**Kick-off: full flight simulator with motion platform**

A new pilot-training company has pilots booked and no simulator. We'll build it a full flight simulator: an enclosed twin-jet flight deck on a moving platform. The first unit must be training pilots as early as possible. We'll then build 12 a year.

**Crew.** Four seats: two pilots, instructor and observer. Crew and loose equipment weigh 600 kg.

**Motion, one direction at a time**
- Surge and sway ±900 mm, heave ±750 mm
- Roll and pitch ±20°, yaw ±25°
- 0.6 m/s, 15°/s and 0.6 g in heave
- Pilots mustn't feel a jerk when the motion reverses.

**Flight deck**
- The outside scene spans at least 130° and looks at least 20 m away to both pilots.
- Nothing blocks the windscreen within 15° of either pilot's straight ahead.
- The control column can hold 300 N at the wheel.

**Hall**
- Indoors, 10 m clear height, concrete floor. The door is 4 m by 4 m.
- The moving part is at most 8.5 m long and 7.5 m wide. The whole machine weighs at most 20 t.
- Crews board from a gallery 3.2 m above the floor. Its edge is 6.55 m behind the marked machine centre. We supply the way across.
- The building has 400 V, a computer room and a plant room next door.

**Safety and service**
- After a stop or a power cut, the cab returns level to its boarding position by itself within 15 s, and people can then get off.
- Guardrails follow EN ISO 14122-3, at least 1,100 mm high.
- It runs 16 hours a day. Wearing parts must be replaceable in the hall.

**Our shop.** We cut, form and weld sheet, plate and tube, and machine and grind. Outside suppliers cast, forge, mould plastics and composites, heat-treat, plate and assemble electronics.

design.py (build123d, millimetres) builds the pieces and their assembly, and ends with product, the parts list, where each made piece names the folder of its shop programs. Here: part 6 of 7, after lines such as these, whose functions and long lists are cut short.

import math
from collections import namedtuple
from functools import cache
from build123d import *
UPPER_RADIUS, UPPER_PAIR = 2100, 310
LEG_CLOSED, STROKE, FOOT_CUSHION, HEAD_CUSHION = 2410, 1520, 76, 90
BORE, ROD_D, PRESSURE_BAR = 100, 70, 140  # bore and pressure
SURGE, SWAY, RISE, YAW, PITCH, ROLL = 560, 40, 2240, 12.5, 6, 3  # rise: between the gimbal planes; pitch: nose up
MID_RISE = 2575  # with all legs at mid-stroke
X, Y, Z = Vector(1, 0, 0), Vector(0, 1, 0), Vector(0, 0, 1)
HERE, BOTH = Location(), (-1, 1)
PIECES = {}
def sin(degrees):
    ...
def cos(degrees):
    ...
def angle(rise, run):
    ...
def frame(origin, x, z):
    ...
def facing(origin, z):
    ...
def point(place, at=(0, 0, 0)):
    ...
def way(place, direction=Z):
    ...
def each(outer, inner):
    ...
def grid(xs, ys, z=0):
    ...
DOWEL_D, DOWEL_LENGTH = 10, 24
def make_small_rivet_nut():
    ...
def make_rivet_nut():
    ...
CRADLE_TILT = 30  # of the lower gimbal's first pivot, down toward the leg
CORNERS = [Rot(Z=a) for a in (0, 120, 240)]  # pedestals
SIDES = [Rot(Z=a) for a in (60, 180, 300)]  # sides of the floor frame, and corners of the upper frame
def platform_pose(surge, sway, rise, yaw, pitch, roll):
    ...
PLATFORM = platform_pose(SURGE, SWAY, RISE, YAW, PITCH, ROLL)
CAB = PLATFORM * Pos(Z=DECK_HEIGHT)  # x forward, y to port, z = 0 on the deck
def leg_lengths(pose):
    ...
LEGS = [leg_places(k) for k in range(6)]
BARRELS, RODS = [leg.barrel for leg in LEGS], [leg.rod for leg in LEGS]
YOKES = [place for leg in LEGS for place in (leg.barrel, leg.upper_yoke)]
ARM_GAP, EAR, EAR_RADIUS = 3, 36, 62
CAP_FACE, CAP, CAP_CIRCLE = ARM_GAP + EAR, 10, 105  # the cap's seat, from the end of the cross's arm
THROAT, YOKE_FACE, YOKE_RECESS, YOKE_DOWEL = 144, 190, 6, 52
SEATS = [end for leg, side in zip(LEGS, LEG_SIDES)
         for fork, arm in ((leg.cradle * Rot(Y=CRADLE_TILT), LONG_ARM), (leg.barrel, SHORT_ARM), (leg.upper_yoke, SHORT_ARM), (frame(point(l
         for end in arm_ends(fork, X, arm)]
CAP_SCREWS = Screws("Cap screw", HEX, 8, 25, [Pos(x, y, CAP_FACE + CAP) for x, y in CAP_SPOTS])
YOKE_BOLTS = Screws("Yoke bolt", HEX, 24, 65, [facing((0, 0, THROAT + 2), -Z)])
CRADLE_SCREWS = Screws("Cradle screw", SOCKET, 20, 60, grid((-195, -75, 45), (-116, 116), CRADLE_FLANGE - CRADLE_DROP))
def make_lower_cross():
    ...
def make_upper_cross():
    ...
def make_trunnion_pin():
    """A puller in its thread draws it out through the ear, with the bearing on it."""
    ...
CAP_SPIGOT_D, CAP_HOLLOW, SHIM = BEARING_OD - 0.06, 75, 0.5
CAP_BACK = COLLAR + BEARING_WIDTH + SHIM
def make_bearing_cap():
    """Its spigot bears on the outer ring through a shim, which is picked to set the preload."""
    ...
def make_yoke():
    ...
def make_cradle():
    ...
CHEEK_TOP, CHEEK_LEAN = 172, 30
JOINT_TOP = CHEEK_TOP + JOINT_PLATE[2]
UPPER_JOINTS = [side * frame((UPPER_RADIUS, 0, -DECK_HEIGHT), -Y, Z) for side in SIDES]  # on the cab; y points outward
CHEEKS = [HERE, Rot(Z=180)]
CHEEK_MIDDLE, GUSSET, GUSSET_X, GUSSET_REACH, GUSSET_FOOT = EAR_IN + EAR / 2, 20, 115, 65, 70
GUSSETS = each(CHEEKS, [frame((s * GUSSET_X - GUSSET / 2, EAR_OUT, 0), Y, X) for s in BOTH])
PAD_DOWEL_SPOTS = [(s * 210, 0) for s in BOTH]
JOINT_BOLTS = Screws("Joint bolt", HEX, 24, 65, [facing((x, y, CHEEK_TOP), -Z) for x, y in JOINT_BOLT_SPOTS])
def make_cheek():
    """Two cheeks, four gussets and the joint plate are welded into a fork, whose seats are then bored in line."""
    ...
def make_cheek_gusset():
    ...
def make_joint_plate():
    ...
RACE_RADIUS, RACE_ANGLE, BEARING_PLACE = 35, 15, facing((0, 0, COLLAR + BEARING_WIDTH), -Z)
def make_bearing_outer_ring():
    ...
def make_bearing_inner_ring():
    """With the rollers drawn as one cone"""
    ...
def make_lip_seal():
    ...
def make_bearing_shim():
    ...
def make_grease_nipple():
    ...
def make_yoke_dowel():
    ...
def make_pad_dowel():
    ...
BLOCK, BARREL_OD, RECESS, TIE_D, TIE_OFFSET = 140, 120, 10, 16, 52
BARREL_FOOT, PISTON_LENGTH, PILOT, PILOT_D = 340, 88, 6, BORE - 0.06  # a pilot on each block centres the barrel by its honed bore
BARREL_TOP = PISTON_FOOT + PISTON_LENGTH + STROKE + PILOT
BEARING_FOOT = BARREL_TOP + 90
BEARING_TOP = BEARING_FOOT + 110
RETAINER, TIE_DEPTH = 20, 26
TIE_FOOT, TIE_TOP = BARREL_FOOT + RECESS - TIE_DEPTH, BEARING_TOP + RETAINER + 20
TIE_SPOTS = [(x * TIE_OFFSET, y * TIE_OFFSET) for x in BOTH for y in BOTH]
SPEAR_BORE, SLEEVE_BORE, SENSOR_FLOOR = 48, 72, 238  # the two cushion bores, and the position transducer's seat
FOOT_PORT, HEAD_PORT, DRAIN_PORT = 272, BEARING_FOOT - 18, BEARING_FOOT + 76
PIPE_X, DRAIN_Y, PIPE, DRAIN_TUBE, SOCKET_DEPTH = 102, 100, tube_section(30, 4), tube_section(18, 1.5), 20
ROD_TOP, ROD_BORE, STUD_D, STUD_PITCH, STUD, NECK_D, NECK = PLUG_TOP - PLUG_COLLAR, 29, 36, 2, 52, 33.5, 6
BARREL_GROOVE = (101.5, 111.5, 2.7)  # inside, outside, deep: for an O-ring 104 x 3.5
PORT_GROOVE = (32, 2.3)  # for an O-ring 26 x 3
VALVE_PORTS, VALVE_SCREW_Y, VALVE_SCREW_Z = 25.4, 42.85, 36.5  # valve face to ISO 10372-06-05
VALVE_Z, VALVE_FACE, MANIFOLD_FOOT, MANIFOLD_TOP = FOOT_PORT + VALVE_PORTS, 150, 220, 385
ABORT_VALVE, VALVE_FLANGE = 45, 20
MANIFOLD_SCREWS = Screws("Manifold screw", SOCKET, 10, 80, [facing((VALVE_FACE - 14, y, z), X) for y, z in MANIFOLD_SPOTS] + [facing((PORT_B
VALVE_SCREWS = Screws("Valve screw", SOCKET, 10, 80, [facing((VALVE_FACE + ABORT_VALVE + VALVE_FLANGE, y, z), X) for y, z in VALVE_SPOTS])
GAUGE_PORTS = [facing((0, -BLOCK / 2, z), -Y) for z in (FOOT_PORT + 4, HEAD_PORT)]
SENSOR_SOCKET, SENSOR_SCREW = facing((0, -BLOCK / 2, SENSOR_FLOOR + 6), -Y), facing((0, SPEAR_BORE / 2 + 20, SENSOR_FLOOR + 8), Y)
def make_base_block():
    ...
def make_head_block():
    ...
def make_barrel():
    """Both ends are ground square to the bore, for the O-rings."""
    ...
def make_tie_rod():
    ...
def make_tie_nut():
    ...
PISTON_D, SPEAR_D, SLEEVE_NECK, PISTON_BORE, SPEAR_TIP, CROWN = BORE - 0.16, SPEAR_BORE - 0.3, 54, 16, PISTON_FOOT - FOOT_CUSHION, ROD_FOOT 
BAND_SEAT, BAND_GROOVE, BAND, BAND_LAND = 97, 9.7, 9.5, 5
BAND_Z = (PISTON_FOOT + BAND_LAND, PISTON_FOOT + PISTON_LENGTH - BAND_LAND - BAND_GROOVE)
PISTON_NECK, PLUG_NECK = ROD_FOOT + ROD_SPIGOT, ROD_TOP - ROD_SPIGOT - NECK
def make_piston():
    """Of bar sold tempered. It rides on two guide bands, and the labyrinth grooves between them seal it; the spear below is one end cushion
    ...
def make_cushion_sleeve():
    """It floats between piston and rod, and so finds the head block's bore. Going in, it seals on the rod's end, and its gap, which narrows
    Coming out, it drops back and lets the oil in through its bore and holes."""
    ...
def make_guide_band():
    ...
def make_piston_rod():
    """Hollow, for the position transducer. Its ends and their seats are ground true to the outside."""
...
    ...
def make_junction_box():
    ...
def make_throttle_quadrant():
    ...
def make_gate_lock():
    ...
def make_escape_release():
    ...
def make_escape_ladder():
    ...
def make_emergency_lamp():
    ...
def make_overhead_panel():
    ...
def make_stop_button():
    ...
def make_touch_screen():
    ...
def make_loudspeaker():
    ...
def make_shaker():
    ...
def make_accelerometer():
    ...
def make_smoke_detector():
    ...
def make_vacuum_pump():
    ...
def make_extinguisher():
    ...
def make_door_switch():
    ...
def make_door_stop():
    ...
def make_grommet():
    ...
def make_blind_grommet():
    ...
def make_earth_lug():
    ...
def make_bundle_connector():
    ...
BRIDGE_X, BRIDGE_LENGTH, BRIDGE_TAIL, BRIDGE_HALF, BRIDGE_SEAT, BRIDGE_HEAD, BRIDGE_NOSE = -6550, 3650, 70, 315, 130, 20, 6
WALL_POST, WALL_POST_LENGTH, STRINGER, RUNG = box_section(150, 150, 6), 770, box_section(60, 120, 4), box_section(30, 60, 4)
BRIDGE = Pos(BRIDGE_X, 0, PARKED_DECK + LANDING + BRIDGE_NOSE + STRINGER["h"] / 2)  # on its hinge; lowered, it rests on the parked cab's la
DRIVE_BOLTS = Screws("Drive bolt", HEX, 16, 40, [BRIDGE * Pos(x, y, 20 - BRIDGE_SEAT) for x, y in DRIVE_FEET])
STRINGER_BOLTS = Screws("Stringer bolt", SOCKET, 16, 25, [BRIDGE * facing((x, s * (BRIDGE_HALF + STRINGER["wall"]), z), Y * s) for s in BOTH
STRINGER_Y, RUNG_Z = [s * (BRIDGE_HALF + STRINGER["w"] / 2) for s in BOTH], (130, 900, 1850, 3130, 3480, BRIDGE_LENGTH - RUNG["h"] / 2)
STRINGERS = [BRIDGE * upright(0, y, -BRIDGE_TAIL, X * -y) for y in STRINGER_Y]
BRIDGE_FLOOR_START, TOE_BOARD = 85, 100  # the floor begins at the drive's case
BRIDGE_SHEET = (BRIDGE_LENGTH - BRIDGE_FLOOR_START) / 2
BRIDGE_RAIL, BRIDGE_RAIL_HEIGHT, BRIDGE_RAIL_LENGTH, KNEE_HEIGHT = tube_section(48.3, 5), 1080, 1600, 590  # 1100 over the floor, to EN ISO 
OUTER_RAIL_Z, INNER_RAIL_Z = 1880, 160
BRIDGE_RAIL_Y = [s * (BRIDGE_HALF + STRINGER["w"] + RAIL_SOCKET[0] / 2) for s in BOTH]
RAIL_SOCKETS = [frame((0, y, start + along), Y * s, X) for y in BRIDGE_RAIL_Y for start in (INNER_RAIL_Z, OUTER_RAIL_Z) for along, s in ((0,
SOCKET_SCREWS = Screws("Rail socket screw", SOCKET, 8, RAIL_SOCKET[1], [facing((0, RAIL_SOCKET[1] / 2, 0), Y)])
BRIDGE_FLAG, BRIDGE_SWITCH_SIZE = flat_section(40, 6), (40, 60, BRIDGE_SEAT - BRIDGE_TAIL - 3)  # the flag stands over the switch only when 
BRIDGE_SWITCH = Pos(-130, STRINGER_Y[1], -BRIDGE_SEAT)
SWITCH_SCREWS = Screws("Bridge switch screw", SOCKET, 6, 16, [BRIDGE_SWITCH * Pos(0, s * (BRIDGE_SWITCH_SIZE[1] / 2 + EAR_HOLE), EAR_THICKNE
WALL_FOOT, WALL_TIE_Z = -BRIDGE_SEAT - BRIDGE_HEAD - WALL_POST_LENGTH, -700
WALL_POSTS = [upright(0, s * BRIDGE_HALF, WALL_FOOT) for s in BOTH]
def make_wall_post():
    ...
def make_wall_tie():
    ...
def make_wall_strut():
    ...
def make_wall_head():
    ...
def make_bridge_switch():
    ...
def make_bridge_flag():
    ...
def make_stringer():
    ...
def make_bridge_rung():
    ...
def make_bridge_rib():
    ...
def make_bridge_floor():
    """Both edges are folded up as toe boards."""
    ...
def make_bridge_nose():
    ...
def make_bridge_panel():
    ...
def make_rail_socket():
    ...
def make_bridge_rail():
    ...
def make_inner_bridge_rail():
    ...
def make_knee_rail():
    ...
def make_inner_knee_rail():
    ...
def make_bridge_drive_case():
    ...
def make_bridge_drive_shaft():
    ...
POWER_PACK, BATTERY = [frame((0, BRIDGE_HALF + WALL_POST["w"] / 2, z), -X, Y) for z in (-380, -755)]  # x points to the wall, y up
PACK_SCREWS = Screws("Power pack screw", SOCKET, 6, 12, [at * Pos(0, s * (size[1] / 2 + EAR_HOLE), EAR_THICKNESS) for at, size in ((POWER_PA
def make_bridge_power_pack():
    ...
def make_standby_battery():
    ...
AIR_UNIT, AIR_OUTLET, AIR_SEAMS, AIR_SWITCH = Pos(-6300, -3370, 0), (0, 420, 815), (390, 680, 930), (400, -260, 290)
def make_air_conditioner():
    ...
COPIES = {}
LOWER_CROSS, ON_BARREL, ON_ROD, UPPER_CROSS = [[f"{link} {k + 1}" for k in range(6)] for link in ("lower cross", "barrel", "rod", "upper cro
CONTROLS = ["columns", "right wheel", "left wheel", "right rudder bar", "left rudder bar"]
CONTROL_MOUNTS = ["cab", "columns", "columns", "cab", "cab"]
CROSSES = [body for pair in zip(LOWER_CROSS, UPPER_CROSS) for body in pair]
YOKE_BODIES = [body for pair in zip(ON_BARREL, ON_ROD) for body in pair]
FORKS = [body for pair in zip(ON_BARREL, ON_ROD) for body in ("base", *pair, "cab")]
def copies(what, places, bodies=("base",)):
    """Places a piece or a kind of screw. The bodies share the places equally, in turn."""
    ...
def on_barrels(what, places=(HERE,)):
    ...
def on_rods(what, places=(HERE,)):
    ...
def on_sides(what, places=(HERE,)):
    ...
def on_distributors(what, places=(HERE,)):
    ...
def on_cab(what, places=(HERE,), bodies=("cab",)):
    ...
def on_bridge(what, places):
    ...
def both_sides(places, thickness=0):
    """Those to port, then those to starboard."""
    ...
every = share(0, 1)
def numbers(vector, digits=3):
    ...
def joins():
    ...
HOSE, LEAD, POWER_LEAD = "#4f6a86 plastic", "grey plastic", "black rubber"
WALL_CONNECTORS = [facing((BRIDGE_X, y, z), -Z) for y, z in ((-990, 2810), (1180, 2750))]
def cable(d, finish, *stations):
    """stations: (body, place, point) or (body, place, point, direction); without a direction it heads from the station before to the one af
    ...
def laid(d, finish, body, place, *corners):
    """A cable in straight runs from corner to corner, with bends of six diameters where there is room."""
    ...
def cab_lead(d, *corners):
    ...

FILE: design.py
def cab_cables():
    lead, (x, y, _), (wide, _, top) = cab_lead, point(CABINET), CABINET_SIZE
    ceiling, box_front = ROOF_Z - 220, point(UNITS["junction"].places[0], X * UNITS["junction"].size[0] / 2).X
    up = lambda lane, z=ceiling: [(x + lane, y, top), (x + lane, y, z)]
    deck_hole = lambda a: Vector(CABLE_HOLE[0] + 35 * cos(a), 35 * sin(a) - CABLE_HOLE[1])
    to_cabinet = lambda a, below, z: [deck_hole(a) - Z * below, deck_hole(a) + Z * z, (deck_hole(a).X, y, z), (x - wide / 2, y, z)]
    switch, pump = point(UNITS["door switch"].places[0], (-20, 0, 22)), point(UNITS["vacuum"].places[0], Z * UNITS["vacuum"].size[2])
    mains, signals = [point(plug, Z * 55) + X * 55 for plug in UNITS["connector"].places]
    video, riser, socket = signals - Y * 40, Vector(ROOF_HOLE[0], 28 - ROOF_HOLE[1]), point(ELECTRONICS, (-480, ELECTRONICS_SIZE[1] / 2, 380))
    leads = [lead(d, start, start + X * 200, (-2400, deck_hole(a).Y, -320), *to_cabinet(a, 320, z)) for d, start, a, z in ((22, mains, 270, 250), (16, signals, 90, 300))]
    leads.append(lead(18, video, video + X * 200, (-2400, deck_hole(140).Y, -280), deck_hole(140) - Z * 280, deck_hole(140) + Z * 1900, riser + Z * 2200, riser + Z * socket.Z, socket + Y * 200, socket))
    # The flight deck's two looms run under the deck
    for a, z, lane in ((320, 350, -12), (40, 400, 12)):
        nose, side = Vector(NOSE_HOLE[0], lane - NOSE_HOLE[1]), deck_hole(a).Y
        leads.append(lead(20, (box_front, lane - 70, 218), nose + Z * 218, nose - Z * 230, (-950, side, -230), (-1100, side, -620), *to_cabinet(a, 620, z)))
    lock, button = point(UNITS["gate lock"].places[0], (-20, 0, 15)), point(UNITS["stop"].places[2], (34, 0, 25))
    release, landed, (inner, outer) = point(UNITS["release"].places[0], (34, 0, 25)), point(LANDING_SWITCH, Z * LANDING_SWITCH_LENGTH), GATE_GLAND_Y
    for side, a, start in ((inner, 190, [lock, lock - X * 25, (lock.X - 25, inner, lock.Z)]), (outer, 205, [release, release + Y * 30]), (-inner, 220, [button, (button.X, -inner - 15, button.Z)]),
                           (-outer, 235, [landed, landed - Z * 60, (landed.X, -outer, landed.Z - 60), (landed.X, -outer, 90)])):
        gland = Vector(GATE_GLAND_X, side)
        leads.append(lead(6, *start, gland + Z * Vector(start[-1]).Z, gland - Z * a, (gland.X, deck_hole(a).Y, -a - 20), *to_cabinet(a, a + 20, a)))
    for k, projector in enumerate(PROJECTORS):
        hole = Vector(ROOF_HOLE[0] + 22 * (1 - k), -ROOF_HOLE[1])
        inlet, outlet = [point(ELECTRONICS, (along, ELECTRONICS_SIZE[1] / 2, z)) for along, z in ((-480, 200 + 50 * k), (-400 - 30 * k, 60))]
        behind, low = point(projector, (-PROJECTOR_HALF - 200, 0, 100)), ROOF_Z + 130
        leads += [lead(16, *up(-200 - 25 * k, 2200), hole + Z * 2300, hole + Z * (inlet.Z - 200), inlet + Y * 250, inlet),
                  lead(16, outlet, outlet + Y * 130, (outlet.X, outlet.Y + 130, low), (outlet.X, behind.Y, low), behind, point(projector, (-PROJECTOR_HALF, 0, 100)))]
    leads += [lead(6, *up(55), (x + 55, -850, ceiling), (x + 55, -850, ROOF_Z - 30), (x + 55, -750, ROOF_Z - 30)), lead(6, *up(-150, DOOR_TOP + 110), (switch.X, switch.Y - 80, DOOR_TOP + 110), switch - Y * 80, switch),
              laid(7, "#7fb539 plastic", "cab", CAB, point(EARTH, (28, 0, 4)), point(EARTH, (90, 0, 4)), point(EARTH, (150, 0, 40)), (x - wide / 2, point(EARTH).Y, 40)),
              laid(VACUUM_HOSE, "clear", "cab", CAB, pump, pump + Z * 220, *[point(WING * SUCTION_PORT, Z * out) for out in (160, NIPPLE)])]
    for k, lamp in enumerate(UNITS["lamp"].places):
        end, lane = point(lamp, (UNITS["lamp"].size[0] / 2, 0, 30)), 15 * k - 115
        leads.append(lead(6, *up(lane), (x + lane, end.Y, ceiling), (x + lane - 80, end.Y, ceiling + 25), (end.X + 80, end.Y, ceiling + 25), end + X * 80, end))
    for place, back in zip(UNITS["touch"].places + UNITS["stop"].places[1:2], (80, 80, 34)):
        end = point(place, Z * 25) + Y * back
        leads.append(lead(7, *up(end.X - x), (end.X, 2100, ceiling), (end.X, 2100, end.Z), end))
    for s, speakers, racks in zip(BOTH, (UNITS["speaker"].places[:4], UNITS["speaker"].places[4:]), (SUBRACKS[:3], SUBRACKS[3:])):
        def through_bulkhead(k):
            lane, drop = s * (1858 + 12 * k), -20 - 12 * k
            return [*([(x + wide / 2, lane, 200)] if s < 0 else [*up(284 - 12 * k), (x + 284 - 12 * k, 1200, ceiling), (drop, 1560, ceiling), (drop, 1560, 200), (drop, lane, 200)]), (200 + 20 * k, lane, 200)]
        for k, speaker in enumerate(speakers):
            end = point(speaker, (0, -UNITS["speaker"].size[1] / 2, 60 + 15 * k))
            leads.append(lead(6, *through_bulkhead(k), (end.X, s * 1670, 260), (end.X, s * 1670, end.Z - 80), end - Z * 80, end))
        for k, rack in enumerate(racks):
            end, low = point(rack, -Z * SUBRACK[2]), 30 + 15 * k
            bay, nose = Vector(BAY_HOLE[0] + 18 * (k - 1), s * BAY_HOLE[1]), Vector(NOSE_HOLE[0] + 28, s * (NOSE_HOLE[1] + 16 * (k - 1)))
            harness = end - Y * s * 120
            leads += [lead(10, *through_bulkhead(4 + k), (420, s * 1600, low), (end.X + 70, s * 1600, low), (end.X + 70 + 15 * k, end.Y, low), end + X * (70 + 15 * k), end),
                      lead(12, harness, harness + X * 150, bay + Z * end.Z, bay - Z * 100, nose - Z * 100, nose + Z * 245, (box_front, nose.Y - s * 70, 245))]
        if s > 0:
            leads.append(lead(7, *through_bulkhead(7), (440, 1600, 80), (1140, 1600, 80), *[point(WING * PUMP_GLAND, Z * out) for out in (-80, 149)]))
    return leads


def flight_deck_cables():
    """From the junction box ahead of the pedestal."""
    lead, (x, _, foot), (deep, wide, high) = cab_lead, point(UNITS["junction"].places[0]), UNITS["junction"].size
    front, top, on_pedestal, under = x + deep / 2, foot + high, FLOOR_Z + PEDESTAL + 25, 124
    below = lambda s, k: [(front, s * 105, 165 + 15 * k), (front + 80, s * 105, 165 + 15 * k), (1470, s * (400 + 20 * k), 165 + 15 * k), (1470, s * (400 + 20 * k), under - 20)]
    leads = []
    for display in DISPLAYS:
        end = point(display, -Z * DISPLAY)
        leads.append(lead(7, (front - 20, end.Y / 8, top), (front - 20, end.Y / 8, 700), (end.X + 60, end.Y, 800), end + X * 60, end))
    for s, pilot, bar_body, output in zip(BOTH, PILOT_Y, CONTROLS[3:], OUTPUTS[3:]):
        side = s * wide / 2
        wheel = lead(9, (x - 20, s * 100, top), (x - 20, s * 100, 480), (1150, 0.75 * pilot, 480), (1020, 0.75 * pilot, 480))
        wheel["through"] += cable(9, POWER_LEAD, ("columns", CAB, (COLUMN_X - 75, 0.75 * pilot, WHEEL_Z - 150), Z), ("columns", CAB, (COLUMN_X - 75, pilot - s * LOADER.size / 2, WHEEL_Z), Y * s))["through"]
        leads += [wheel, lead(9, (x - 50, side, 195), (x - 50, s * 220, 195), (PEDAL_X, s * 350, 195), (PEDAL_X, pilot - s * LOADER.size / 2, 195)),
                  lead(8, *below(s, 0), (1000, s * 400, under), (740, s * 400, under), (660, s * 620, 40), (560, s * 620, 40))]
        for foot_side, pad in zip(BOTH, TOE_BRAKES):
            leads.append(cable(4, LEAD, ("cab", CAB, (x + 50, side, 215 + 5 * foot_side), Y * s), ("cab", CAB, (x + 50, pilot - s * 90, 215 + 5 * foot_side), Y * s),
                               (bar_body, CAB * output, (75, 15 * foot_side, 20), Z), (bar_body, CAB * output * pad, (-foot_side * TOE_BRAKE[0] / 2, 0, 10), X * foot_side)))
    return [*leads, lead(9, *below(-1, 1), (1150, -420, under), (1050, -720, COLUMN_Z), (COLUMN_X + COLUMN_LOADER.size / 2, -720, COLUMN_Z)),
            lead(8, *below(1, 1), (1050, 420, under - 20), (1000, 0, under), (720, 0, under), (620, 0, 25), (510, 0, 25)),
            lead(7, (x - 50, -40, top), (x - 50, -40, on_pedestal), (1050, -40, on_pedestal)),
            lead(6, (x - 50, 40, top), (x - 50, 40, on_pedestal), (1120, 180, on_pedestal), (680, 180, on_pedestal), (680, 0, on_pedestal), (594, 0, on_pedestal)),
            lead(14, (front, 0, 240), (1635, 0, 240), (1635, 0, 1080), (1310, 0, 1598), (580, 0, 1945), (435, 0, 1955))]  # up the centre post to the overhead panel


PUSH = PRESSURE_BAR / 10 * math.pi / 4 * BORE ** 2  # newtons
FLIGHT = [  # seconds; surge, sway, rise, yaw, pitch, roll; columns, wheels, rudder bars
    (1.5, (0, 0, MID_RISE, 0, 0, 0), (0, 0, 0)),  # ready
    (1.5, (300, 0, 2800, 0, 16, 0), (-8, 0, 0)),  # take-off
    (2, (0, -350, 2650, -8, 0, 14), (0, -40, -10)),  # turn to starboard
    (2, (0, 350, 2650, 8, 0, -14), (0, 40, 10)),  # turn to port
    (2, (-400, 0, 2350, 0, -8, 0), (5, 0, 0)),  # touch-down and braking
    (2, (SURGE, SWAY, RISE, YAW, PITCH, ROLL), (0, 0, 0))]


def hinge(name, on, moves, place, axis, low, high, **more):
    return {"name": name, "type": "hinge", "on": on, "moves": moves, "at": numbers(point(place)), "axis": numbers(way(place, axis), 6), "range": [low, high], **more}


def gimbal(name, on, moves, cross, axis, before, after, *ends):
    """ends: how far the link after swings from standing in line with the one before."""
    drawn = angle(way(before).cross(way(after)).dot(way(cross, axis)), way(before).dot(way(after)))
    return hinge(name, on, moves, cross, axis, *[round(end - drawn, 1) for end in ends])


def stroke_ends(leg):
    return [round(LEG_CLOSED + out - leg.length, 2) for out in (0, STROKE)]


def leg_joints(k):
    leg, name = LEGS[k], f"leg {k + 1}"
    return [gimbal(f"{name} cradle", "base", LOWER_CROSS[k], leg.lower_cross, X, leg.cradle * Rot(Y=CRADLE_TILT), leg.lower_cross, -47.5, 47.5),
            gimbal(f"{name} foot", LOWER_CROSS[k], ON_BARREL[k], leg.lower_cross, Y, leg.lower_cross, leg.barrel, -26, 40),
            {**hinge(name, ON_BARREL[k], ON_ROD[k], leg.barrel * Pos(Z=BEARING_FOOT), Z, *stroke_ends(leg)), "type": "turn-slide"},
            gimbal(f"{name} head", ON_ROD[k], UPPER_CROSS[k], leg.upper_cross, Y, leg.barrel, leg.upper_cross, -48, 39.5)]


def oil_ways():
    """From the servo valve's two working ports to each side of a leg's piston."""
    at = lambda *spot: numbers(point(LEGS[0].barrel, spot), 1)
    return [{"of": "hydraulic oil", "bar": PRESSURE_BAR, "in": at(VALVE_FACE - 3, 0, VALVE_Z + s * VALVE_PORTS), "out": at(BLOCK / 2 - 20, 0, z), "bore": 14} for s, z in zip(BOTH, (FOOT_PORT, HEAD_PORT))]


def show():
    moves = lambda pose, column, wheel, rudder: {**{f"leg {k + 1}.slide": round(length - LEGS[k].length) for k, length in enumerate(leg_lengths(platform_pose(*pose)))},
                                                 **dict(zip(CONTROLS, (column, wheel, wheel, rudder, rudder)))}
    return [{"move": moves(pose, *controls), "seconds": seconds} for seconds, pose, controls in FLIGHT]


if __name__ == "__main__":
    assembly = Compound(children=[
        *copies(make_floor_pad, CORNERS),  # Floor pad
        *copies(make_side_web, each(CORNERS, [Rot(Z=60) * SIDE_WEBS[0], Rot(Z=-60) * SIDE_WEBS[1]])),  # Side web
        *copies(make_middle_web, each(CORNERS, [Pos(PEDESTAL_TIP - WEB_LENGTH - 10, 0, WEB_Z)])),  # Middle web
        *copies(make_pedestal_top, each(CORNERS, [Pos(Z=PEDESTAL_TOP - PAD)])),  # Pedestal top
        *copies(make_anchor, each(CORNERS, [Pos(x, y, PAD) for x, y in ANCHOR_SPOTS])),  # Anchor
        *on_sides(make_floor_beam, FLOOR_BEAMS),  # Floor beam
        *on_sides(BEAM_BOLTS),  # Beam bolt
        *on_sides(make_beam_foot, [Pos(BEAM_X - 110, 0, PAD / 2)]),  # Beam foot
        *on_sides(make_spoke, SPOKES),  # Spoke
        *on_sides(make_frame_arm, handed(Pos(ARM_START, ARM_Y, BEAM_Z), 0)),  # Frame arm
        *copies(make_reserve_bed, each(CORNERS, [Pos(RESERVE_SADDLE_X[0] - BED_END, 0, BEAM_Z)])),  # Reserve bed
        *on_sides(make_cover_post, [upright(STAND_X, s * ARM_Y, BEAM_TOP) for s in BOTH]),  # Cover post
        *on_sides(make_cover_bearer, [across(STAND_X, BEARER_HALF, COVER_Z - STAND["h"] / 2)]),  # Cover bearer
        *on_sides(make_cover_rafter, [Pos(SPOKE_START, 0, COVER_Z - STAND["h"] / 2)]),  # Cover rafter
        *on_sides(make_pipework_cover, COVERS),  # Pipework cover
        *on_sides(COVER_SCREWS),  # Cover screw
        *on_sides(make_terminal_box, [BASE_BOX]),  # Terminal box
        *on_sides(BASE_BOX_SCREWS),  # Terminal box screw
        *copies(make_hub_plate, [Pos(Z=BEAM_TOP), Pos(Z=COVER_Z - STAND["h"] - HUB)]),  # Hub plate
        *copies(make_supply_block, [SUPPLY_BLOCK]),  # Supply block
        *copies(SUPPLY_BOLTS, [HERE]),  # Supply block bolt
        *on_distributors(make_distributor),  # Distributor
        *on_sides(DISTRIBUTOR_SCREWS),  # Distributor screw
        *copies(make_accumulator_adapter, BOTTLE_PORTS),  # Accumulator adapter
        *copies(make_accumulator, each(BOTTLE_PORTS, [Pos(Z=ADAPTER)])),  # Accumulator
        *copies(make_saddle, BOTTLE_SADDLES),  # Saddle
        *copies(make_saddle_liner, BOTTLE_SADDLES),  # Saddle liner
        *copies(make_saddle_cap, BOTTLE_SADDLES),  # Saddle cap
        *copies(SADDLE_SCREWS, BOTTLE_SADDLES),  # Saddle screw
        *copies(make_reserve_block, each(CORNERS, [RESERVE])),  # Reserve block
        *copies(make_reserve_stud, each(BARRELS, [ABORT_PLACE * ABORT_INLET]) + RESERVE_STUDS, ON_BARREL + len(RESERVE_STUDS) * ["base"]),  # Reserve stud
        *on_distributors(make_safety_block, [SAFETY_BLOCK]),  # Safety block
        *on_distributors(SAFETY_SCREWS),  # Safety block screw
        *on_distributors(make_gallery_plug, PLUG_PORTS),  # Gallery plug
        *on_distributors(make_drain_stud, LEAK_PORTS),  # Drain stud
        *on_distributors(make_standpipe_coupling, PRESSURE_PORTS + RETURN_PORTS),  # Standpipe coupling
        *on_distributors(STANDPIPE_SCREWS, PRESSURE_PORTS + RETURN_PORTS),  # Standpipe screw
        *on_distributors(make_pressure_standpipe, each(PRESSURE_PORTS, [upright(0, 0, PIPE_STOP)])),  # Pressure standpipe
        *on_distributors(make_return_standpipe, each(RETURN_PORTS, [upright(0, 0, PIPE_STOP)])),  # Return standpipe
        *on_distributors(make_hose_nut, each(PRESSURE_PORTS, [Pos(Z=PIPE_STOP + PRESSURE_PIPE)]) + each(RETURN_PORTS, [Pos(Z=PIPE_STOP + RETURN_PIPE)])),  # Hose nut
        *copies(make_hose_stud, each(SIDES, [DISTRIBUTOR * PRESSURE_FEED]) + each([SUPPLY_BLOCK], PRESSURE_OUTLETS)),  # Hose stud
        *copies(make_hose_flange, HOSE_FLANGES),  # Hose flange
        *copies(FLANGE_SCREWS, HOSE_FLANGES),  # Flange screw
        *copies(make_main_flange, [SUPPLY_BLOCK * RETURN_MAIN]),  # Main flange
        *copies(MAIN_FLANGE_SCREWS, [SUPPLY_BLOCK * RETURN_MAIN]),  # Main flange screw

        *copies(make_cradle, [leg.cradle for leg in LEGS]),  # Cradle
        *copies(CRADLE_SCREWS, [leg.cradle for leg in LEGS]),  # Cradle screw
        *copies(make_lower_cross, [leg.lower_cross for leg in LEGS], LOWER_CROSS),  # Lower cross
        *copies(make_upper_cross, [leg.upper_cross for leg in LEGS], UPPER_CROSS),  # Upper cross
        *copies(make_yoke, YOKES, YOKE_BODIES),  # Yoke
        *copies(YOKE_BOLTS, YOKES, YOKE_BODIES),  # Yoke bolt
        *copies(make_trunnion_pin, SEATS, CROSSES),  # Trunnion pin
        *copies(make_bearing_inner_ring, each(SEATS, [BEARING_PLACE]), CROSSES),  # Bearing inner ring
        *copies(make_bearing_outer_ring, each(SEATS, [BEARING_PLACE]), FORKS),  # Bearing outer ring
        *copies(make_lip_seal, each(SEATS, [Pos(Z=ARM_GAP)]), FORKS),  # Lip seal
        *copies(make_bearing_shim, each(SEATS, [Pos(Z=CAP_BACK - SHIM)]), FORKS),  # Bearing shim
        *copies(make_bearing_cap, SEATS, FORKS),  # Bearing cap
        *copies(CAP_SCREWS, SEATS, FORKS),  # Cap screw
        *copies(make_grease_nipple, each(SEATS, [Pos(Z=CAP_FACE + CAP)]), FORKS),  # Grease nipple
        *on_cab(make_cheek, each(UPPER_JOINTS, CHEEKS)),  # Cheek
        *on_cab(make_joint_plate, each(UPPER_JOINTS, [Pos(Z=CHEEK_TOP)])),  # Joint plate
        *on_cab(make_cheek_gusset, each(UPPER_JOINTS, GUSSETS)),  # Cheek gusset
        *on_cab(make_pad_dowel, each(UPPER_JOINTS, [Pos(x, y, JOINT_TOP - DOWEL_LENGTH / 2) for x, y in PAD_DOWEL_SPOTS])),  # Pad dowel
        *on_cab(JOINT_BOLTS, UPPER_JOINTS),  # Joint bolt

        *on_barrels(make_base_block),  # Base block
        *on_barrels(make_yoke_dowel, [Pos(YOKE_DOWEL, 0, YOKE_FACE - DOWEL_LENGTH / 2)]),  # Yoke dowel
        *on_barrels(make_barrel, [upright(0, 0, BARREL_FOOT)]),  # Barrel
        *on_barrels(make_barrel_ring, [Pos(Z=z + s * BARREL_GROOVE[2] / 2) for z, s in ((BARREL_FOOT, -1), (BARREL_TOP, 1), (BEARING_FOOT, -1))]),  # Barrel ring
        *on_barrels(make_head_block),  # Head block
        *on_barrels(make_rod_bearing),  # Rod bearing
        *on_barrels(make_orifice, [facing(at + Z * 0.5, -Z) for at in JET_SPOTS]),  # Orifice
        *on_barrels(make_rod_seal, [facing((0, 0, BEARING_TOP), -Z)]),  # Rod seal
        *on_barrels(make_retainer, [Pos(Z=BEARING_TOP)]),  # Retainer
        *on_barrels(make_wiper, [Pos(Z=BEARING_TOP + RETAINER - WIPER)]),  # Wiper
        *on_barrels(make_tie_rod, [upright(x, y, TIE_FOOT) for x, y in TIE_SPOTS]),  # Tie rod
        *on_barrels(make_tie_nut, [Pos(x, y, BEARING_TOP + RETAINER) for x, y in TIE_SPOTS]),  # Tie nut
        *on_barrels(make_strap, [Pos(Z=z) for z in STRAP_Z]),  # Strap
        *on_barrels(make_strap_screw, [facing((-BARREL_OD / 2 - 16, 0, z + STRAP / 2), -X) for z in STRAP_Z]),  # Strap screw
        *on_barrels(make_manifold),  # Manifold
        *on_barrels(make_port_block),  # Port block
        *on_barrels(make_transfer_pipe, [upright(PIPE_X, 0, MANIFOLD_TOP - SOCKET_DEPTH)]),  # Transfer pipe
        *on_barrels(make_port_ring, [facing((BLOCK / 2 + PORT_GROOVE[1] / 2, 0, z), X) for z in (FOOT_PORT, HEAD_PORT)]),  # Port ring
        *on_barrels(MANIFOLD_SCREWS),  # Manifold screw
        *on_barrels(make_abort_valve, [ABORT_PLACE]),  # Abort valve
        *on_barrels(make_servo_valve, [frame((VALVE_FACE + ABORT_VALVE, 0, VALVE_Z), Y, X)]),  # Servo valve
        *on_barrels(VALVE_SCREWS),  # Valve screw
        *on_barrels(make_hose_elbow, LEG_ELBOWS),  # Hose elbow
        *on_barrels(ELBOW_SCREWS, LEG_ELBOWS),  # Elbow screw
        *on_barrels(make_drain_elbow, [frame((0, DRAIN_FACE, DRAIN_PORT), -Z, Y)]),  # Drain elbow
        *on_barrels(make_drain_tube, [upright(0, DRAIN_Y, DRAIN_FOOT)]),  # Drain tube
        *on_barrels(make_drain_union, [Pos(0, DRAIN_Y, DRAIN_FOOT)]),  # Drain union
        *on_barrels(make_position_transducer, [Pos(Z=SENSOR_FLOOR)]),  # Position transducer
        *on_barrels(make_transducer_screw, [SENSOR_SCREW]),  # Transducer screw
        *on_barrels(make_transducer_socket, [SENSOR_SOCKET]),  # Transducer socket
        *on_barrels(make_pressure_transducer, GAUGE_PORTS),  # Pressure transducer
        *on_barrels(make_leg_box, [LEG_BOX]),  # Leg box
        *on_barrels(BOX_SCREWS),  # Leg box screw
        *on_barrels(make_valve_board, [LEG_BOX * Pos(Z=BOX_WALL + BOARD_Z)]),  # Valve board
        *on_barrels(BOARD_SCREWS),  # Board screw
        *on_barrels(make_leg_box_lid, [LEG_BOX * Pos(Z=BOX_SIZE[2])]),  # Leg box lid
        *on_barrels(LID_SCREWS),  # Lid screw
        *on_rods(make_piston),  # Piston
        *on_rods(make_cushion_sleeve),  # Cushion sleeve
        *on_rods(make_guide_band, [Pos(Z=z + (BAND_GROOVE - BAND) / 2) for z in BAND_Z]),  # Guide band
        *on_rods(make_position_magnet, [Pos(Z=SPEAR_TIP)]),  # Position magnet
        *on_rods(make_piston_rod),  # Piston rod
        *on_rods(make_stud_ring, [Pos(Z=z + NECK / 2) for z in (PISTON_NECK, PLUG_NECK)]),  # Stud ring
        *on_rods(make_rod_plug),  # Rod plug

        *on_cab(make_frame_pad, each(UPPER_JOINTS, [Pos(Z=JOINT_TOP)])),  # Frame pad

        *on_cab(make_triangle_beam, each(CORNERS, [across(UPPER_RADIUS / 2, UPPER_RADIUS * sin(60), GIRDER_Z - GIRDER["h"])])),  # Triangle beam
        *on_cab(make_girder, grid([GIRDER_REAR], (-GIRDER_Y, GIRDER_Y), GIRDER_Z)),  # Girder
        *on_cab(make_cross_girder, [across(CROSS_GIRDER_X, GIRDER_Y - GIRDER["w"] / 2, GIRDER_Z)]),  # Cross girder
        *on_cab(make_side_rib, SIDE_RIBS),  # Side rib
        *on_cab(make_rib_cap, RIB_CAPS),  # Rib cap
        *on_cab(make_tail_rib, TAIL_RIBS),  # Tail rib
        *on_cab(make_joist, JOISTS),  # Joist
        *on_cab(make_nose_joist, NOSE_JOISTS),  # Nose joist
        *on_cab(make_side_rim, SIDE_RIMS),  # Side rim
        *on_cab(make_corner_rim, handed(Pos(*RIM_SHOULDER, RIM_Z) * Rot(Z=-CORNER_TURN), 0)),  # Corner rim
        *on_cab(make_nose_rim, NOSE_RIMS),  # Nose rim
        *on_cab(make_nose_bearer, grid([NOSE_JOIST_X + JOIST["w"] / 2], NOSE_RIB_YS, RIM_Z)),  # Nose bearer
        *on_cab(make_hanger, [frame((HANGER_X, y, RIM_FOOT), -Z, Y) for y in NOSE_RIB_YS]),  # Hanger
        *on_cab(make_corner_rib, CORNER_RIBS),  # Corner rib
        *on_cab(make_short_rib, SHORT_RIBS),  # Short rib
        *on_cab(make_nose_rib, NOSE_RIBS),  # Nose rib
        *on_cab(make_lower_rim, each(side_facets(DECK_REAR, SHOULDER), [Pos(10, 1165, SKIN + RIB["w"] + POST["h"] / 2)])),  # Lower rim
        *on_cab(make_connector_beam, [PLUG_BEAM_PLACE]),  # Connector beam
        *on_cab(make_balcony_deck, DECK_HALVES),  # Balcony deck
        *on_cab(make_cabin_deck, DECK_HALVES),  # Cabin deck
        *on_cab(make_cockpit_deck, DECK_HALVES),  # Cockpit deck
        *on_cab(make_display_deck, DECK_HALVES),  # Display deck
        *on_cab(make_shoulder_deck, DECK_HALVES),  # Shoulder deck
        *on_cab(make_nose_deck, DECK_HALVES),  # Nose deck
        *on_cab(DECK_SCREWS),  # Deck screw
        *on_cab(make_side_panel, SIDE_PANELS),  # Side panel
        *on_cab(make_last_side_panel, LAST_PANELS),  # Last side panel
        *on_cab(make_starboard_corner_panel, CORNER_FACETS[:1]),  # Starboard corner panel
        *on_cab(make_port_corner_panel, CORNER_FACETS[1:]),  # Port corner panel
        *on_cab(make_middle_nose_panel, [NOSE_FACET]),  # Middle nose panel
        *on_cab(make_port_nose_panel, [NOSE_FACET]),  # Port nose panel
        *on_cab(make_starboard_nose_panel, [NOSE_FACET]),  # Starboard nose panel
        *on_cab(make_middle_tail_panel, [TAIL_FACET]),  # Middle tail panel
        *on_cab(make_outer_tail_panel, handed(TAIL_FACET, SKIN)),  # Outer tail panel
        *on_cab(SKIRT_SCREWS),  # Skirt screw
        *on_cab(make_air_duct, [frame(DUCT_ELBOW, DUCT_RUN, DUCT_SIDE)]),  # Air duct
        *on_cab(make_air_spigot, [frame(DUCT_ELBOW - Z * DUCT_STUB, Z, DUCT_SIDE)]),  # Air spigot
        *on_cab(make_air_hose_cuff, [Pos(DUCT_ELBOW - Z * DUCT_STUB)]),  # Air hose cuff
        *on_cab(make_grille, GRILLES),  # Grille
        *on_cab(make_long_drain_line, [upright(x, y, -LONG_LINE) for x, y, _ in LOW_BOTTLES]),  # Long drain line
        *on_cab(make_short_drain_line, [upright(x, y, -SHORT_LINE) for x, y, _ in HIGH_BOTTLES]),  # Short drain line
        *on_cab(make_catch_bottle, [Pos(at) for at in LOW_BOTTLES + HIGH_BOTTLES]),  # Catch bottle

        *on_cab(make_sill, SILLS),  # Sill
        *on_cab(SILL_BOLTS),  # Sill bolt
        *on_cab(make_eaves_rail, EAVES_RAILS),  # Eaves rail
        *on_cab(make_roof_beam, ROOF_BEAMS),  # Roof beam
        *on_cab(make_projector_beam, PROJECTOR_BEAMS),  # Projector beam
        *on_cab(make_roof_bearer, ROOF_BEARERS),  # Roof bearer
        *on_cab(make_short_roof_bearer, SHORT_BEARERS),  # Short roof bearer
        *on_cab(make_wall_beam, WALL_BEAMS),  # Wall beam
        *on_cab(make_cabin_post, CABIN_POSTS),  # Cabin post
        *on_cab(make_step_post, STEP_POSTS),  # Step post
        *on_cab(make_jamb, JAMBS),  # Jamb
        *on_cab(make_hood_post, HOOD_POSTS),  # Hood post
        *on_cab(make_lintel, [Pos(Y=DOOR_Y) * across(WALL_X, DOOR_HALF, DOOR_TOP + POST["h"] / 2)]),  # Lintel
        *on_cab(make_rivet_nut, RIM_NUTS + CABIN_NUTS),  # Rivet nut
        *on_cab(make_rear_side_skin, SIDE_WALLS),  # Rear side skin
        *on_cab(make_middle_side_skin, SIDE_WALLS),  # Middle side skin
        *on_cab(make_front_side_skin, SIDE_WALLS),  # Front side skin
        *on_cab(make_hood_side, SIDE_WALLS),  # Hood side
        *on_cab(make_hood_front, handed(frame((HOOD_FRONT - SKIN, 0, 0), Y, X), SKIN)),  # Hood front
        *on_cab(make_hood_rear, handed(frame((HOOD_REAR, 0, 0), Y, X), SKIN)),  # Hood rear
        *on_cab(make_hood_top, handed(Pos(Z=HOOD_TOP - SKIN), SKIN)),  # Hood top
        *on_cab(make_inner_roof, ROOF_HALVES),  # Inner roof
        *on_cab(make_outer_roof, ROOF_HALVES),  # Outer roof
        *on_cab(ROOF_SCREWS),  # Roof screw
        *on_cab(make_rear_skin, each([REAR_WALL], grid((-DOOR_HALF - 2 * REAR_PANEL, -DOOR_HALF - REAR_PANEL), [0]))),  # Rear skin
        *on_cab(make_hinge_skin, [REAR_WALL]),  # Hinge skin
        *on_cab(make_door_head, [REAR_WALL]),  # Door head
        *on_cab(make_bulkhead, handed(BULKHEAD, DECK)),  # Bulkhead
        *on_cab(make_hatch, HATCHES),  # Hatch
        *on_cab(HATCH_SCREWS),  # Hatch screw
        *on_cab(make_arch_head, [BULKHEAD]),  # Arch head
        *on_cab(make_lining, REAR_LININGS + SIDE_LININGS),  # Lining
        *on_cab(make_wide_lining, WIDE_LININGS),  # Wide lining
        *on_cab(make_latch_lining, [LATCH_LINING]),  # Latch lining
        *on_cab(make_door, [REAR_WALL], ["door"]),  # Door
        *on_cab(make_latch_body, [LATCH], ["door"]),  # Latch body
        *on_cab(make_latch_lever, [LATCH], ["latch"]),  # Latch lever
        *on_cab(make_latch_cam, [LATCH], ["latch"]),  # Latch cam
        *on_cab(LATCH_SCREWS, [HERE], ["latch"]),  # Latch screw
        *on_cab(make_small_rivet_nut, each(DOOR_SCREWS.places, [Pos(Z=-HINGE_LEAF)]), ["door"]),  # Small rivet nut
        *on_cab(make_hinge_door_leaf, HINGES + GATE_HINGES, len(HINGES) * ["door"] + len(GATE_HINGES) * ["gate"]),  # Hinge door leaf
        *on_cab(DOOR_SCREWS, [HERE], ["door"]),  # Door screw
        *on_cab(make_hinge_frame_leaf, HINGES + GATE_HINGES),  # Hinge frame leaf
        *on_cab(JAMB_SCREWS),  # Jamb screw
        *on_cab(make_door_stop, UNITS["door stop"].places),  # Door stop
        *on_cab(make_step_floor, both_sides([Pos(Z=STEP_FOOT), Pos(Z=STEP_TOP - SKIN)], SKIN)),  # Step floor
        *on_cab(make_step_end, both_sides([frame((x, 0, 0), Y, X) for x in (STEP_REAR, HOOD_REAR - SKIN)], SKIN)),  # Step end
        *on_cab(make_step_face, handed(frame((0, STEP_OUT, 0), X, -Y), SKIN)),  # Step face
        *on_cab(make_step_back, STEP_BACKS),  # Step back
        *on_cab(STEP_BOLTS),  # Step bolt
        *on_cab(make_post_foot, POST_FEET),  # Post foot
        *on_cab(make_post_bracket, [ROOF_BRACKET]),  # Post bracket
        *on_cab(RAIL_BOLTS),  # Rail bolt
        *on_cab(make_rail_boss, RIM_BOSSES + ROOF_BOSSES),  # Rail boss
        *on_cab(make_deck_post, DECK_POSTS),  # Deck post
        *on_cab(make_roof_post, ROOF_POSTS),  # Roof post
        *on_cab(make_step_rail_post, STEP_RAIL_POSTS),  # Step rail post
        *on_cab(make_post_cap, post_tops(DECK_POSTS, DECK_RAIL_Z[1]) + post_tops(ROOF_POSTS, ROOF_RAIL_Z[1]) + post_tops(STEP_RAIL_POSTS, STEP_RAIL_Z[1])),  # Post cap
        *on_cab(make_rail_plug, RAIL_ENDS),  # Rail plug
        *on_cab(make_deck_rail, both_sides([Pos(Z=RAIL_FOOT + z) for z in DECK_RAIL_Z])),  # Deck rail
        *on_cab(make_deck_rail_loop, handed(frame((0, RIM_SHOULDER[1], RAIL_FOOT), X, -Y), 0)),  # Deck rail loop
        *on_cab(make_roof_rail, both_sides([Pos(Z=ROOF_Z + RAIL_FOOT + z) for z in ROOF_RAIL_Z])),  # Roof rail
        *on_cab(make_step_rail, both_sides([Pos(Z=STEP_TOP + z) for z in ROOF_RAIL_Z])),  # Step rail
        *on_cab(make_step_rail_loop, handed(frame((0, STEP_RAIL_Y, STEP_TOP), X, -Y), 0)),  # Step rail loop
        *on_cab(make_rail_lug, both_sides(RAIL_LUGS, RAIL_LUG)),  # Rail lug
        *on_cab(LUG_SCREWS),  # Lug screw
        *on_cab(make_lock_post, [LOCK_POST]),  # Lock post
        *on_cab(make_hinge_post, [HINGE_POST]),  # Hinge post
        *on_cab(make_gate_stile, [GATE_STILE], ["gate"]),  # Gate stile
        *on_cab(make_gate_hoop, [frame((GATE_X, 0, GATE_FOOT), Y, X)], ["gate"]),  # Gate hoop
        *on_cab(make_gate_bar, [across(GATE_X, -STILE_FACE, RAIL_FOOT + DECK_RAIL_Z[0])], ["gate"]),  # Gate bar
        *on_cab(make_gate_tab, [across(GATE_X + (RAIL["d"] + GATE_TAB["w"]) / 2, 17 - GATE_TIP, GATE_LOCK_Z)], ["gate"]),  # Gate tab
        *on_cab(make_gate_cap, post_tops([LOCK_POST, HINGE_POST], DECK_RAIL_Z[1]) + post_tops([GATE_STILE], STILE_RAIL), ["cab", "cab", "gate"]),  # Gate cap
        *on_cab(GATE_SCREWS, [HERE], ["cab", "gate"]),  # Gate screw
        *on_cab(make_gate_lock, UNITS["gate lock"].places),  # Gate lock
        *on_cab(make_landing),  # Landing
        *on_cab(LANDING_SCREWS),  # Landing screw
        *on_cab(make_landing_switch, [LANDING_SWITCH]),  # Landing switch
        *on_cab(make_escape_release, UNITS["release"].places),  # Escape release
        *on_cab(make_escape_ladder, UNITS["ladder"].places),  # Escape ladder

        *on_cab(make_gore, each(GORE_PLACES, [GORE_SEAT])),  # Gore
        *on_cab(make_plinth, THIRDS),  # Plinth
        *on_cab(make_bowl_soffit, each(THIRDS, [Pos(Z=SOFFIT_Z)])),  # Bowl soffit
        *on_cab(make_bowl_rim, each(THIRDS, [Pos(Z=BOWL_TOP)])),  # Bowl rim
        *on_cab(make_bowl_rib, MERIDIANS),  # Bowl rib
        *on_cab(make_rafter, MERIDIANS),  # Rafter
        *on_cab(make_wing_wall, handed(WING, RING)[1:]),  # Wing wall
        *on_cab(make_port_wing_wall, [WING]),  # Port wing wall
        *on_cab(make_wing_rib, both_sides(WING_RIBS, RING)),  # Wing rib
        *on_cab(make_suction_fitting, [WING * SUCTION_PORT]),  # Suction fitting
        *on_cab(make_walkway_end, handed(BOWL_FOOT_PLACE, RING)),  # Walkway end
        *on_cab(make_canopy_facet, CANOPY_FACETS),  # Canopy facet
        *on_cab(make_canopy_filler, handed(CANOPY_FACETS[-1], SKIN)),  # Canopy filler
        *on_cab(make_canopy_top, handed(Pos(Z=CANOPY_TOP), HOOP)),  # Canopy top
        *on_cab(make_screen_rim, each([BOWL], SCREEN_RIMS)),  # Screen rim
        *on_cab(make_starboard_screen, [BOWL]),  # Starboard screen
        *on_cab(make_middle_screen, [BOWL]),  # Middle screen
        *on_cab(make_port_screen, [BOWL]),  # Port screen
        *on_cab(SCREEN_SCREWS, each([BOWL], SCREEN_RIMS)),  # Screen screw
        *on_cab(make_mirror_film, [BOWL * Pos(Z=BOWL_TOP)]),  # Mirror film
        *on_cab(make_rim_clamp_bar, RIM_CLAMPS),  # Rim clamp bar
        *on_cab(make_soffit_clamp_bar, SOFFIT_CLAMPS),  # Soffit clamp bar
        *on_cab(make_wing_clamp_bar, WING_CLAMPS),  # Wing clamp bar
        *on_cab(CLAMP_SCREWS),  # Mirror screw
        *on_cab(make_strut, each(GORE_PLACES, [one.place for one in STRUTS])),  # Strut
        *on_cab(make_strut_plug, each(GORE_PLACES, [one.place * facing((one.length, 0, 0), X) for one in STRUTS])),  # Strut plug
        *on_cab(make_strut_boss, each(GORE_PLACES, [one.boss for one in STRUTS])),  # Strut boss
        *on_cab(make_strut_shoe, GORE_PLACES),  # Strut shoe
        *on_cab(SHOE_SCREWS),  # Shoe screw
        *on_cab(make_stay, handed(frame(STAY_FOOT, STAY_RUN, Z), 0)),  # Stay
        *on_cab(make_stay_foot, STAY_FEET),  # Stay foot
        *on_cab(STAY_SCREWS),  # Stay screw
        *on_cab(make_projector_wedge, WEDGES),  # Projector wedge
        *on_cab(make_tall_wedge, TALL_WEDGES),  # Tall wedge
        *on_cab(WEDGE_BOLTS),  # Wedge bolt
        *on_cab(make_projector, PROJECTORS),  # Projector
        *on_cab(make_projector_electronics, [ELECTRONICS]),  # Projector electronics
        *on_cab(PROJECTOR_BOLTS),  # Projector bolt
        *on_cab(make_lens_boot),  # Lens boot
        *on_cab(make_cuff_tie, each(CUFFS, [Pos(Z=(CUFF_LENGTH - TIE_WIDTH) / 2)])),  # Cuff tie
        *on_cab(make_vacuum_pump, UNITS["vacuum"].places),  # Vacuum pump

        *on_cab(make_cockpit_rib, [COCKPIT * Rot(Z=FACET_TURN * k - 90) * frame((0, FRAME_RIB / 2, 0), X, -Y) for k in range(len(COCKPIT_FACETS) + 1)]),  # Cockpit rib
        *on_cab(make_cockpit_wall, COCKPIT_WALLS),  # Cockpit wall
        *on_cab(make_window_frame, WINDOW_FRAMES),  # Window frame
        *on_cab(make_window_pane, each(WINDOW_FRAMES, [Pos(Z=SKIN)])),  # Window pane
        *on_cab(make_cockpit_crown, CROWNS),  # Cockpit crown
        *on_cab(make_cockpit_top, [COCKPIT * Pos(Z=TIERS[3][1])]),  # Cockpit top
        *on_cab(FOOT_SCREWS),  # Foot screw
        *on_cab(make_floor_bearer, FLOOR_BEARERS),  # Floor bearer
        *on_cab(make_cockpit_floor, [COCKPIT_FLOOR]),  # Cockpit floor
        *on_cab(FLOOR_SCREWS),  # Floor screw
        *on_cab(make_centre_pedestal, [PEDESTAL_PLACE]),  # Centre pedestal
        *on_cab(make_panel_bearer, PANEL_BEARERS),  # Panel bearer
        *on_cab(BEARER_BOLTS),  # Bearer bolt

        *on_cab(make_panel_leg, [upright(PANEL_X + PANEL_LEG["w"] / 2, y, FLOOR_Z) for y in (-PANEL_Y, 0, PANEL_Y)]),  # Panel leg
        *on_cab(make_panel_brace, [frame((PANEL_X - BRACE_RUN, s * PANEL_Y, FLOOR_Z), X + Z, -Y) for s in BOTH]),  # Panel brace
        *on_cab(make_instrument_panel, [INSTRUMENT_PANEL]),  # Instrument panel
        *on_cab(make_display, DISPLAYS),  # Display
        *on_cab(make_column_loader_case, LOADERS[:1]),  # Column loader case
        *on_cab(make_column_loader_output, OUTPUTS[:1], ["columns"]),  # Column loader output
        *on_cab(make_loader_case, LOADERS[1:], CONTROL_MOUNTS[1:]),  # Loader case
        *on_cab(make_loader_output, OUTPUTS[1:], CONTROLS[1:]),  # Loader output
        *on_cab(make_loader_bracket, [BRACKET_PLACE]),  # Loader bracket
        *on_cab(BRACKET_SCREWS),  # Bracket screw
        *on_cab(LOADER_SCREWS),  # Loader screw
        *on_cab(CONTROL_SCREWS, [HERE], CONTROLS),  # Control screw
        *on_cab(make_torque_tube, [across(COLUMN_X, -TUBE_START, COLUMN_Z)], ["columns"]),  # Torque tube
        *on_cab(make_tube_flange, OUTPUTS[:1], ["columns"]),  # Tube flange
        *on_cab(make_tube_journal, [facing((COLUMN_X, TUBE_END, COLUMN_Z), Y)], ["columns"]),  # Tube journal
        *on_cab(make_control_column, COLUMNS, ["columns"]),  # Control column
        *on_cab(COLUMN_SCREWS, [HERE], ["columns"]),  # Column screw
        *on_cab(make_tube_bearing, [TUBE_BEARING_PLACE]),  # Tube bearing
        *on_cab(TUBE_BEARING_SCREWS),  # Tube bearing screw
        *on_cab(make_control_wheel, OUTPUTS[1:3], CONTROLS[1:3]),  # Control wheel
        *on_cab(make_rudder_bar, OUTPUTS[3:], CONTROLS[3:]),  # Rudder bar
        *on_cab(make_toe_brake, each(OUTPUTS[3:], TOE_BRAKES), CONTROLS[3:]),  # Toe brake
        *on_cab(PEDAL_SCREWS, OUTPUTS[3:], CONTROLS[3:]),  # Pedal screw
        *on_cab(make_crew_seat, CREW_SEATS),  # Crew seat
        *on_cab(SEAT_SCREWS),  # Seat screw
        *on_cab(make_instructor_desk, [CONSOLE_PLACE]),  # Instructor desk
        *on_cab(make_card_bin, BIN_FRAMES),  # Card bin
        *on_cab(make_bin_brace, BIN_BRACES),  # Bin brace
        *on_cab(BIN_BOLTS),  # Bin bolt
        *on_cab(make_subrack, SUBRACKS),  # Subrack
        *on_cab(make_interface_card, each(SUBRACKS, [frame((x, -CARD_SIZE[1] / 2, EAR_THICKNESS), -Z, X) for x in CARD_X])),  # Interface card
        *on_cab(make_card_cover, each(SUBRACKS, [Pos(Z=EAR_THICKNESS)])),  # Card cover
        *on_cab(make_power_cabinet, [CABINET]),  # Power cabinet
        *on_cab(CABINET_BOLTS),  # Cabinet bolt
        *on_cab(make_junction_box, UNITS["junction"].places),  # Junction box
        *on_cab(make_throttle_quadrant, UNITS["quadrant"].places),  # Throttle quadrant
        *on_cab(make_overhead_panel, UNITS["overhead"].places),  # Overhead panel
        *on_cab(make_stop_button, UNITS["stop"].places),  # Stop button
        *on_cab(make_touch_screen, UNITS["touch"].places),  # Touch screen
        *on_cab(make_loudspeaker, UNITS["speaker"].places),  # Loudspeaker
        *on_cab(make_shaker, UNITS["shaker"].places),  # Shaker
        *on_cab(make_accelerometer, UNITS["accelerometer"].places),  # Accelerometer
        *on_cab(make_smoke_detector, UNITS["smoke"].places),  # Smoke detector
        *on_cab(make_emergency_lamp, UNITS["lamp"].places),  # Emergency lamp
        *on_cab(make_extinguisher, UNITS["extinguisher"].places),  # Extinguisher
        *on_cab(make_door_switch, UNITS["door switch"].places),  # Door switch
        *on_cab(UNIT_SCREWS),  # Unit screw
        *on_cab(RACK_SCREWS),  # Rack screw
        *on_cab(make_grommet, [*each(DECK_HALVES, [Pos(*BAY_HOLE), Pos(*NOSE_HOLE)]), DECK_HOLES[1], ROOF_HOLES[1], *BULKHEAD_HOLES]),  # Grommet
        *on_cab(make_blind_grommet, [DECK_HOLES[0], ROOF_HOLES[0]]),  # Blind grommet
        *on_cab(make_cable_gland, [*grid([GATE_GLAND_X], [s * y for s in BOTH for y in GATE_GLAND_Y]), WING * PUMP_GLAND]),  # Cable gland
        *on_cab(make_earth_lug, [EARTH]),  # Earth lug
        *on_cab(EARTH_SCREWS),  # Earth screw
        *copies(make_bundle_connector, each([CAB], UNITS["connector"].places) + WALL_CONNECTORS, ["cab", "base"]),  # Bundle connector

        *copies(make_wall_post, each([BRIDGE], WALL_POSTS)),  # Wall post
        *copies(make_wall_tie, [BRIDGE * across(0, BRIDGE_HALF - WALL_POST["w"] / 2, WALL_TIE_Z)]),  # Wall tie
        *copies(make_wall_strut, [BRIDGE * upright(0, 0, WALL_TIE_Z + RIM["h"] / 2)]),  # Wall strut
        *copies(make_wall_head, [BRIDGE * Pos(Z=-BRIDGE_SEAT - BRIDGE_HEAD)]),  # Wall head
        *copies(make_bridge_switch, [BRIDGE * BRIDGE_SWITCH]),  # Bridge switch
        *copies(SWITCH_SCREWS, [BRIDGE]),  # Bridge switch screw
        *copies(make_bridge_drive_case, [BRIDGE]),  # Bridge drive case
        *copies(DRIVE_BOLTS, [HERE]),  # Drive bolt
        *copies(make_bridge_power_pack, [BRIDGE * POWER_PACK]),  # Bridge power pack
        *copies(make_standby_battery, [BRIDGE * BATTERY]),  # Standby battery
        *copies(PACK_SCREWS, [BRIDGE]),  # Power pack screw
        *copies(make_bridge_drive_shaft, [BRIDGE], ["drawbridge"]),  # Bridge drive shaft
        *copies(make_stringer, STRINGERS, ["drawbridge"]),  # Stringer
        *copies(STRINGER_BOLTS, [HERE], ["drawbridge"]),  # Stringer bolt
        *on_bridge(make_bridge_rung, [across(1.5 * RUNG["w"], BRIDGE_HALF, z) for z in RUNG_Z]),  # Bridge rung
        *on_bridge(make_bridge_rib, [upright(RUNG["w"] / 2, s * BRIDGE_HALF / 3, BRIDGE_FLOOR_START, Y) for s in BOTH]),  # Bridge rib
        *on_bridge(make_bridge_floor, [frame((0, 0, BRIDGE_FLOOR_START + k * BRIDGE_SHEET), -Y, -X) for k in (0, 1)]),  # Bridge floor
        *on_bridge(make_bridge_nose, [frame((STRINGER["h"] / 2, 0, BRIDGE_LENGTH), Y, X)]),  # Bridge nose
        *on_bridge(make_bridge_panel, [frame((RUNG["w"], 0, 0), Y, X)]),  # Bridge panel
        *on_bridge(make_bridge_flag, [frame((-STRINGER["h"] / 2, STRINGER_Y[1], BRIDGE_FLAG["h"] / 2 - BRIDGE_TAIL), -X, Z)]),  # Bridge flag
        *on_bridge(make_rail_socket, RAIL_SOCKETS),  # Rail socket
        *on_bridge(SOCKET_SCREWS, RAIL_SOCKETS),  # Rail socket screw
        *on_bridge(make_bridge_rail, [frame((0, y, OUTER_RAIL_Z), X, -Y) for y in BRIDGE_RAIL_Y]),  # Bridge rail
        *on_bridge(make_inner_bridge_rail, [frame((0, y, INNER_RAIL_Z), X, -Y) for y in BRIDGE_RAIL_Y]),  # Inner bridge rail
        *on_bridge(make_knee_rail, [upright(-KNEE_HEIGHT, y, OUTER_RAIL_Z + BRIDGE_RAIL["d"] / 2) for y in BRIDGE_RAIL_Y]),  # Knee rail
        *on_bridge(make_inner_knee_rail, [upright(-KNEE_HEIGHT, y, INNER_RAIL_Z + BRIDGE_RAIL["d"] / 2) for y in BRIDGE_RAIL_Y]),  # Inner knee rail
        *copies(make_air_conditioner, [AIR_UNIT]),  # Air conditioner
    ])

    product = {
        "name": "Full flight simulator on a hydraulic six-leg motion platform",
        "yearly": 12,

        "pieces": PIECES,
        "bodies": {body: [copy.name for copy in every(*COPIES) if copy.body == body] for body in ("base", *LOWER_CROSS, *ON_BARREL, *ON_ROD, *UPPER_CROSS, "cab", "door", "latch", "gate", *CONTROLS, "drawbridge")},
        "joins": joins(),
        "joints": [*[joint for k in range(6) for joint in leg_joints(k)], gimbal("leg 1 cheeks", UPPER_CROSS[0], "cab", LEGS[0].upper_cross, X, LEGS[0].upper_cross, PLATFORM, -86, 22),
                   hinge("door", "cab", "door", CAB * HINGES[1] * Pos(Z=HINGE_OFF), -Y, 0, 90, after={"latch": 90}, holds_by=["Hinge frame leaf-2", "Hinge door leaf-2"]),
                   hinge("latch", "door", "latch", CAB * LATCH, Z, 0, 90, holds_by=["Latch body-1", "Latch lever-1"]),
                   hinge("gate", "cab", "gate", CAB * GATE_HINGES[0] * Pos(Z=HINGE_OFF), -Y, 0, 90, holds_by=["Hinge frame leaf-4", "Hinge door leaf-4"]),
                   *[hinge(name, mount, name, CAB * output * Pos(Z=-LOADER_FLANGE), Z, -swing, swing) for name, mount, output, swing in zip(CONTROLS, CONTROL_MOUNTS, OUTPUTS, (10, 90, 90, 30, 30))],
                   hinge("drawbridge", "base", "drawbridge", BRIDGE, Y, 0, 90)],
        "loops": [{"between": [UPPER_CROSS[k], "cab"], "at": numbers(point(LEGS[k].upper_cross, X * s * CHEEK_MIDDLE)), "axis": numbers(way(LEGS[k].upper_cross, X), 6)} for k in range(1, 6) for s in BOTH],
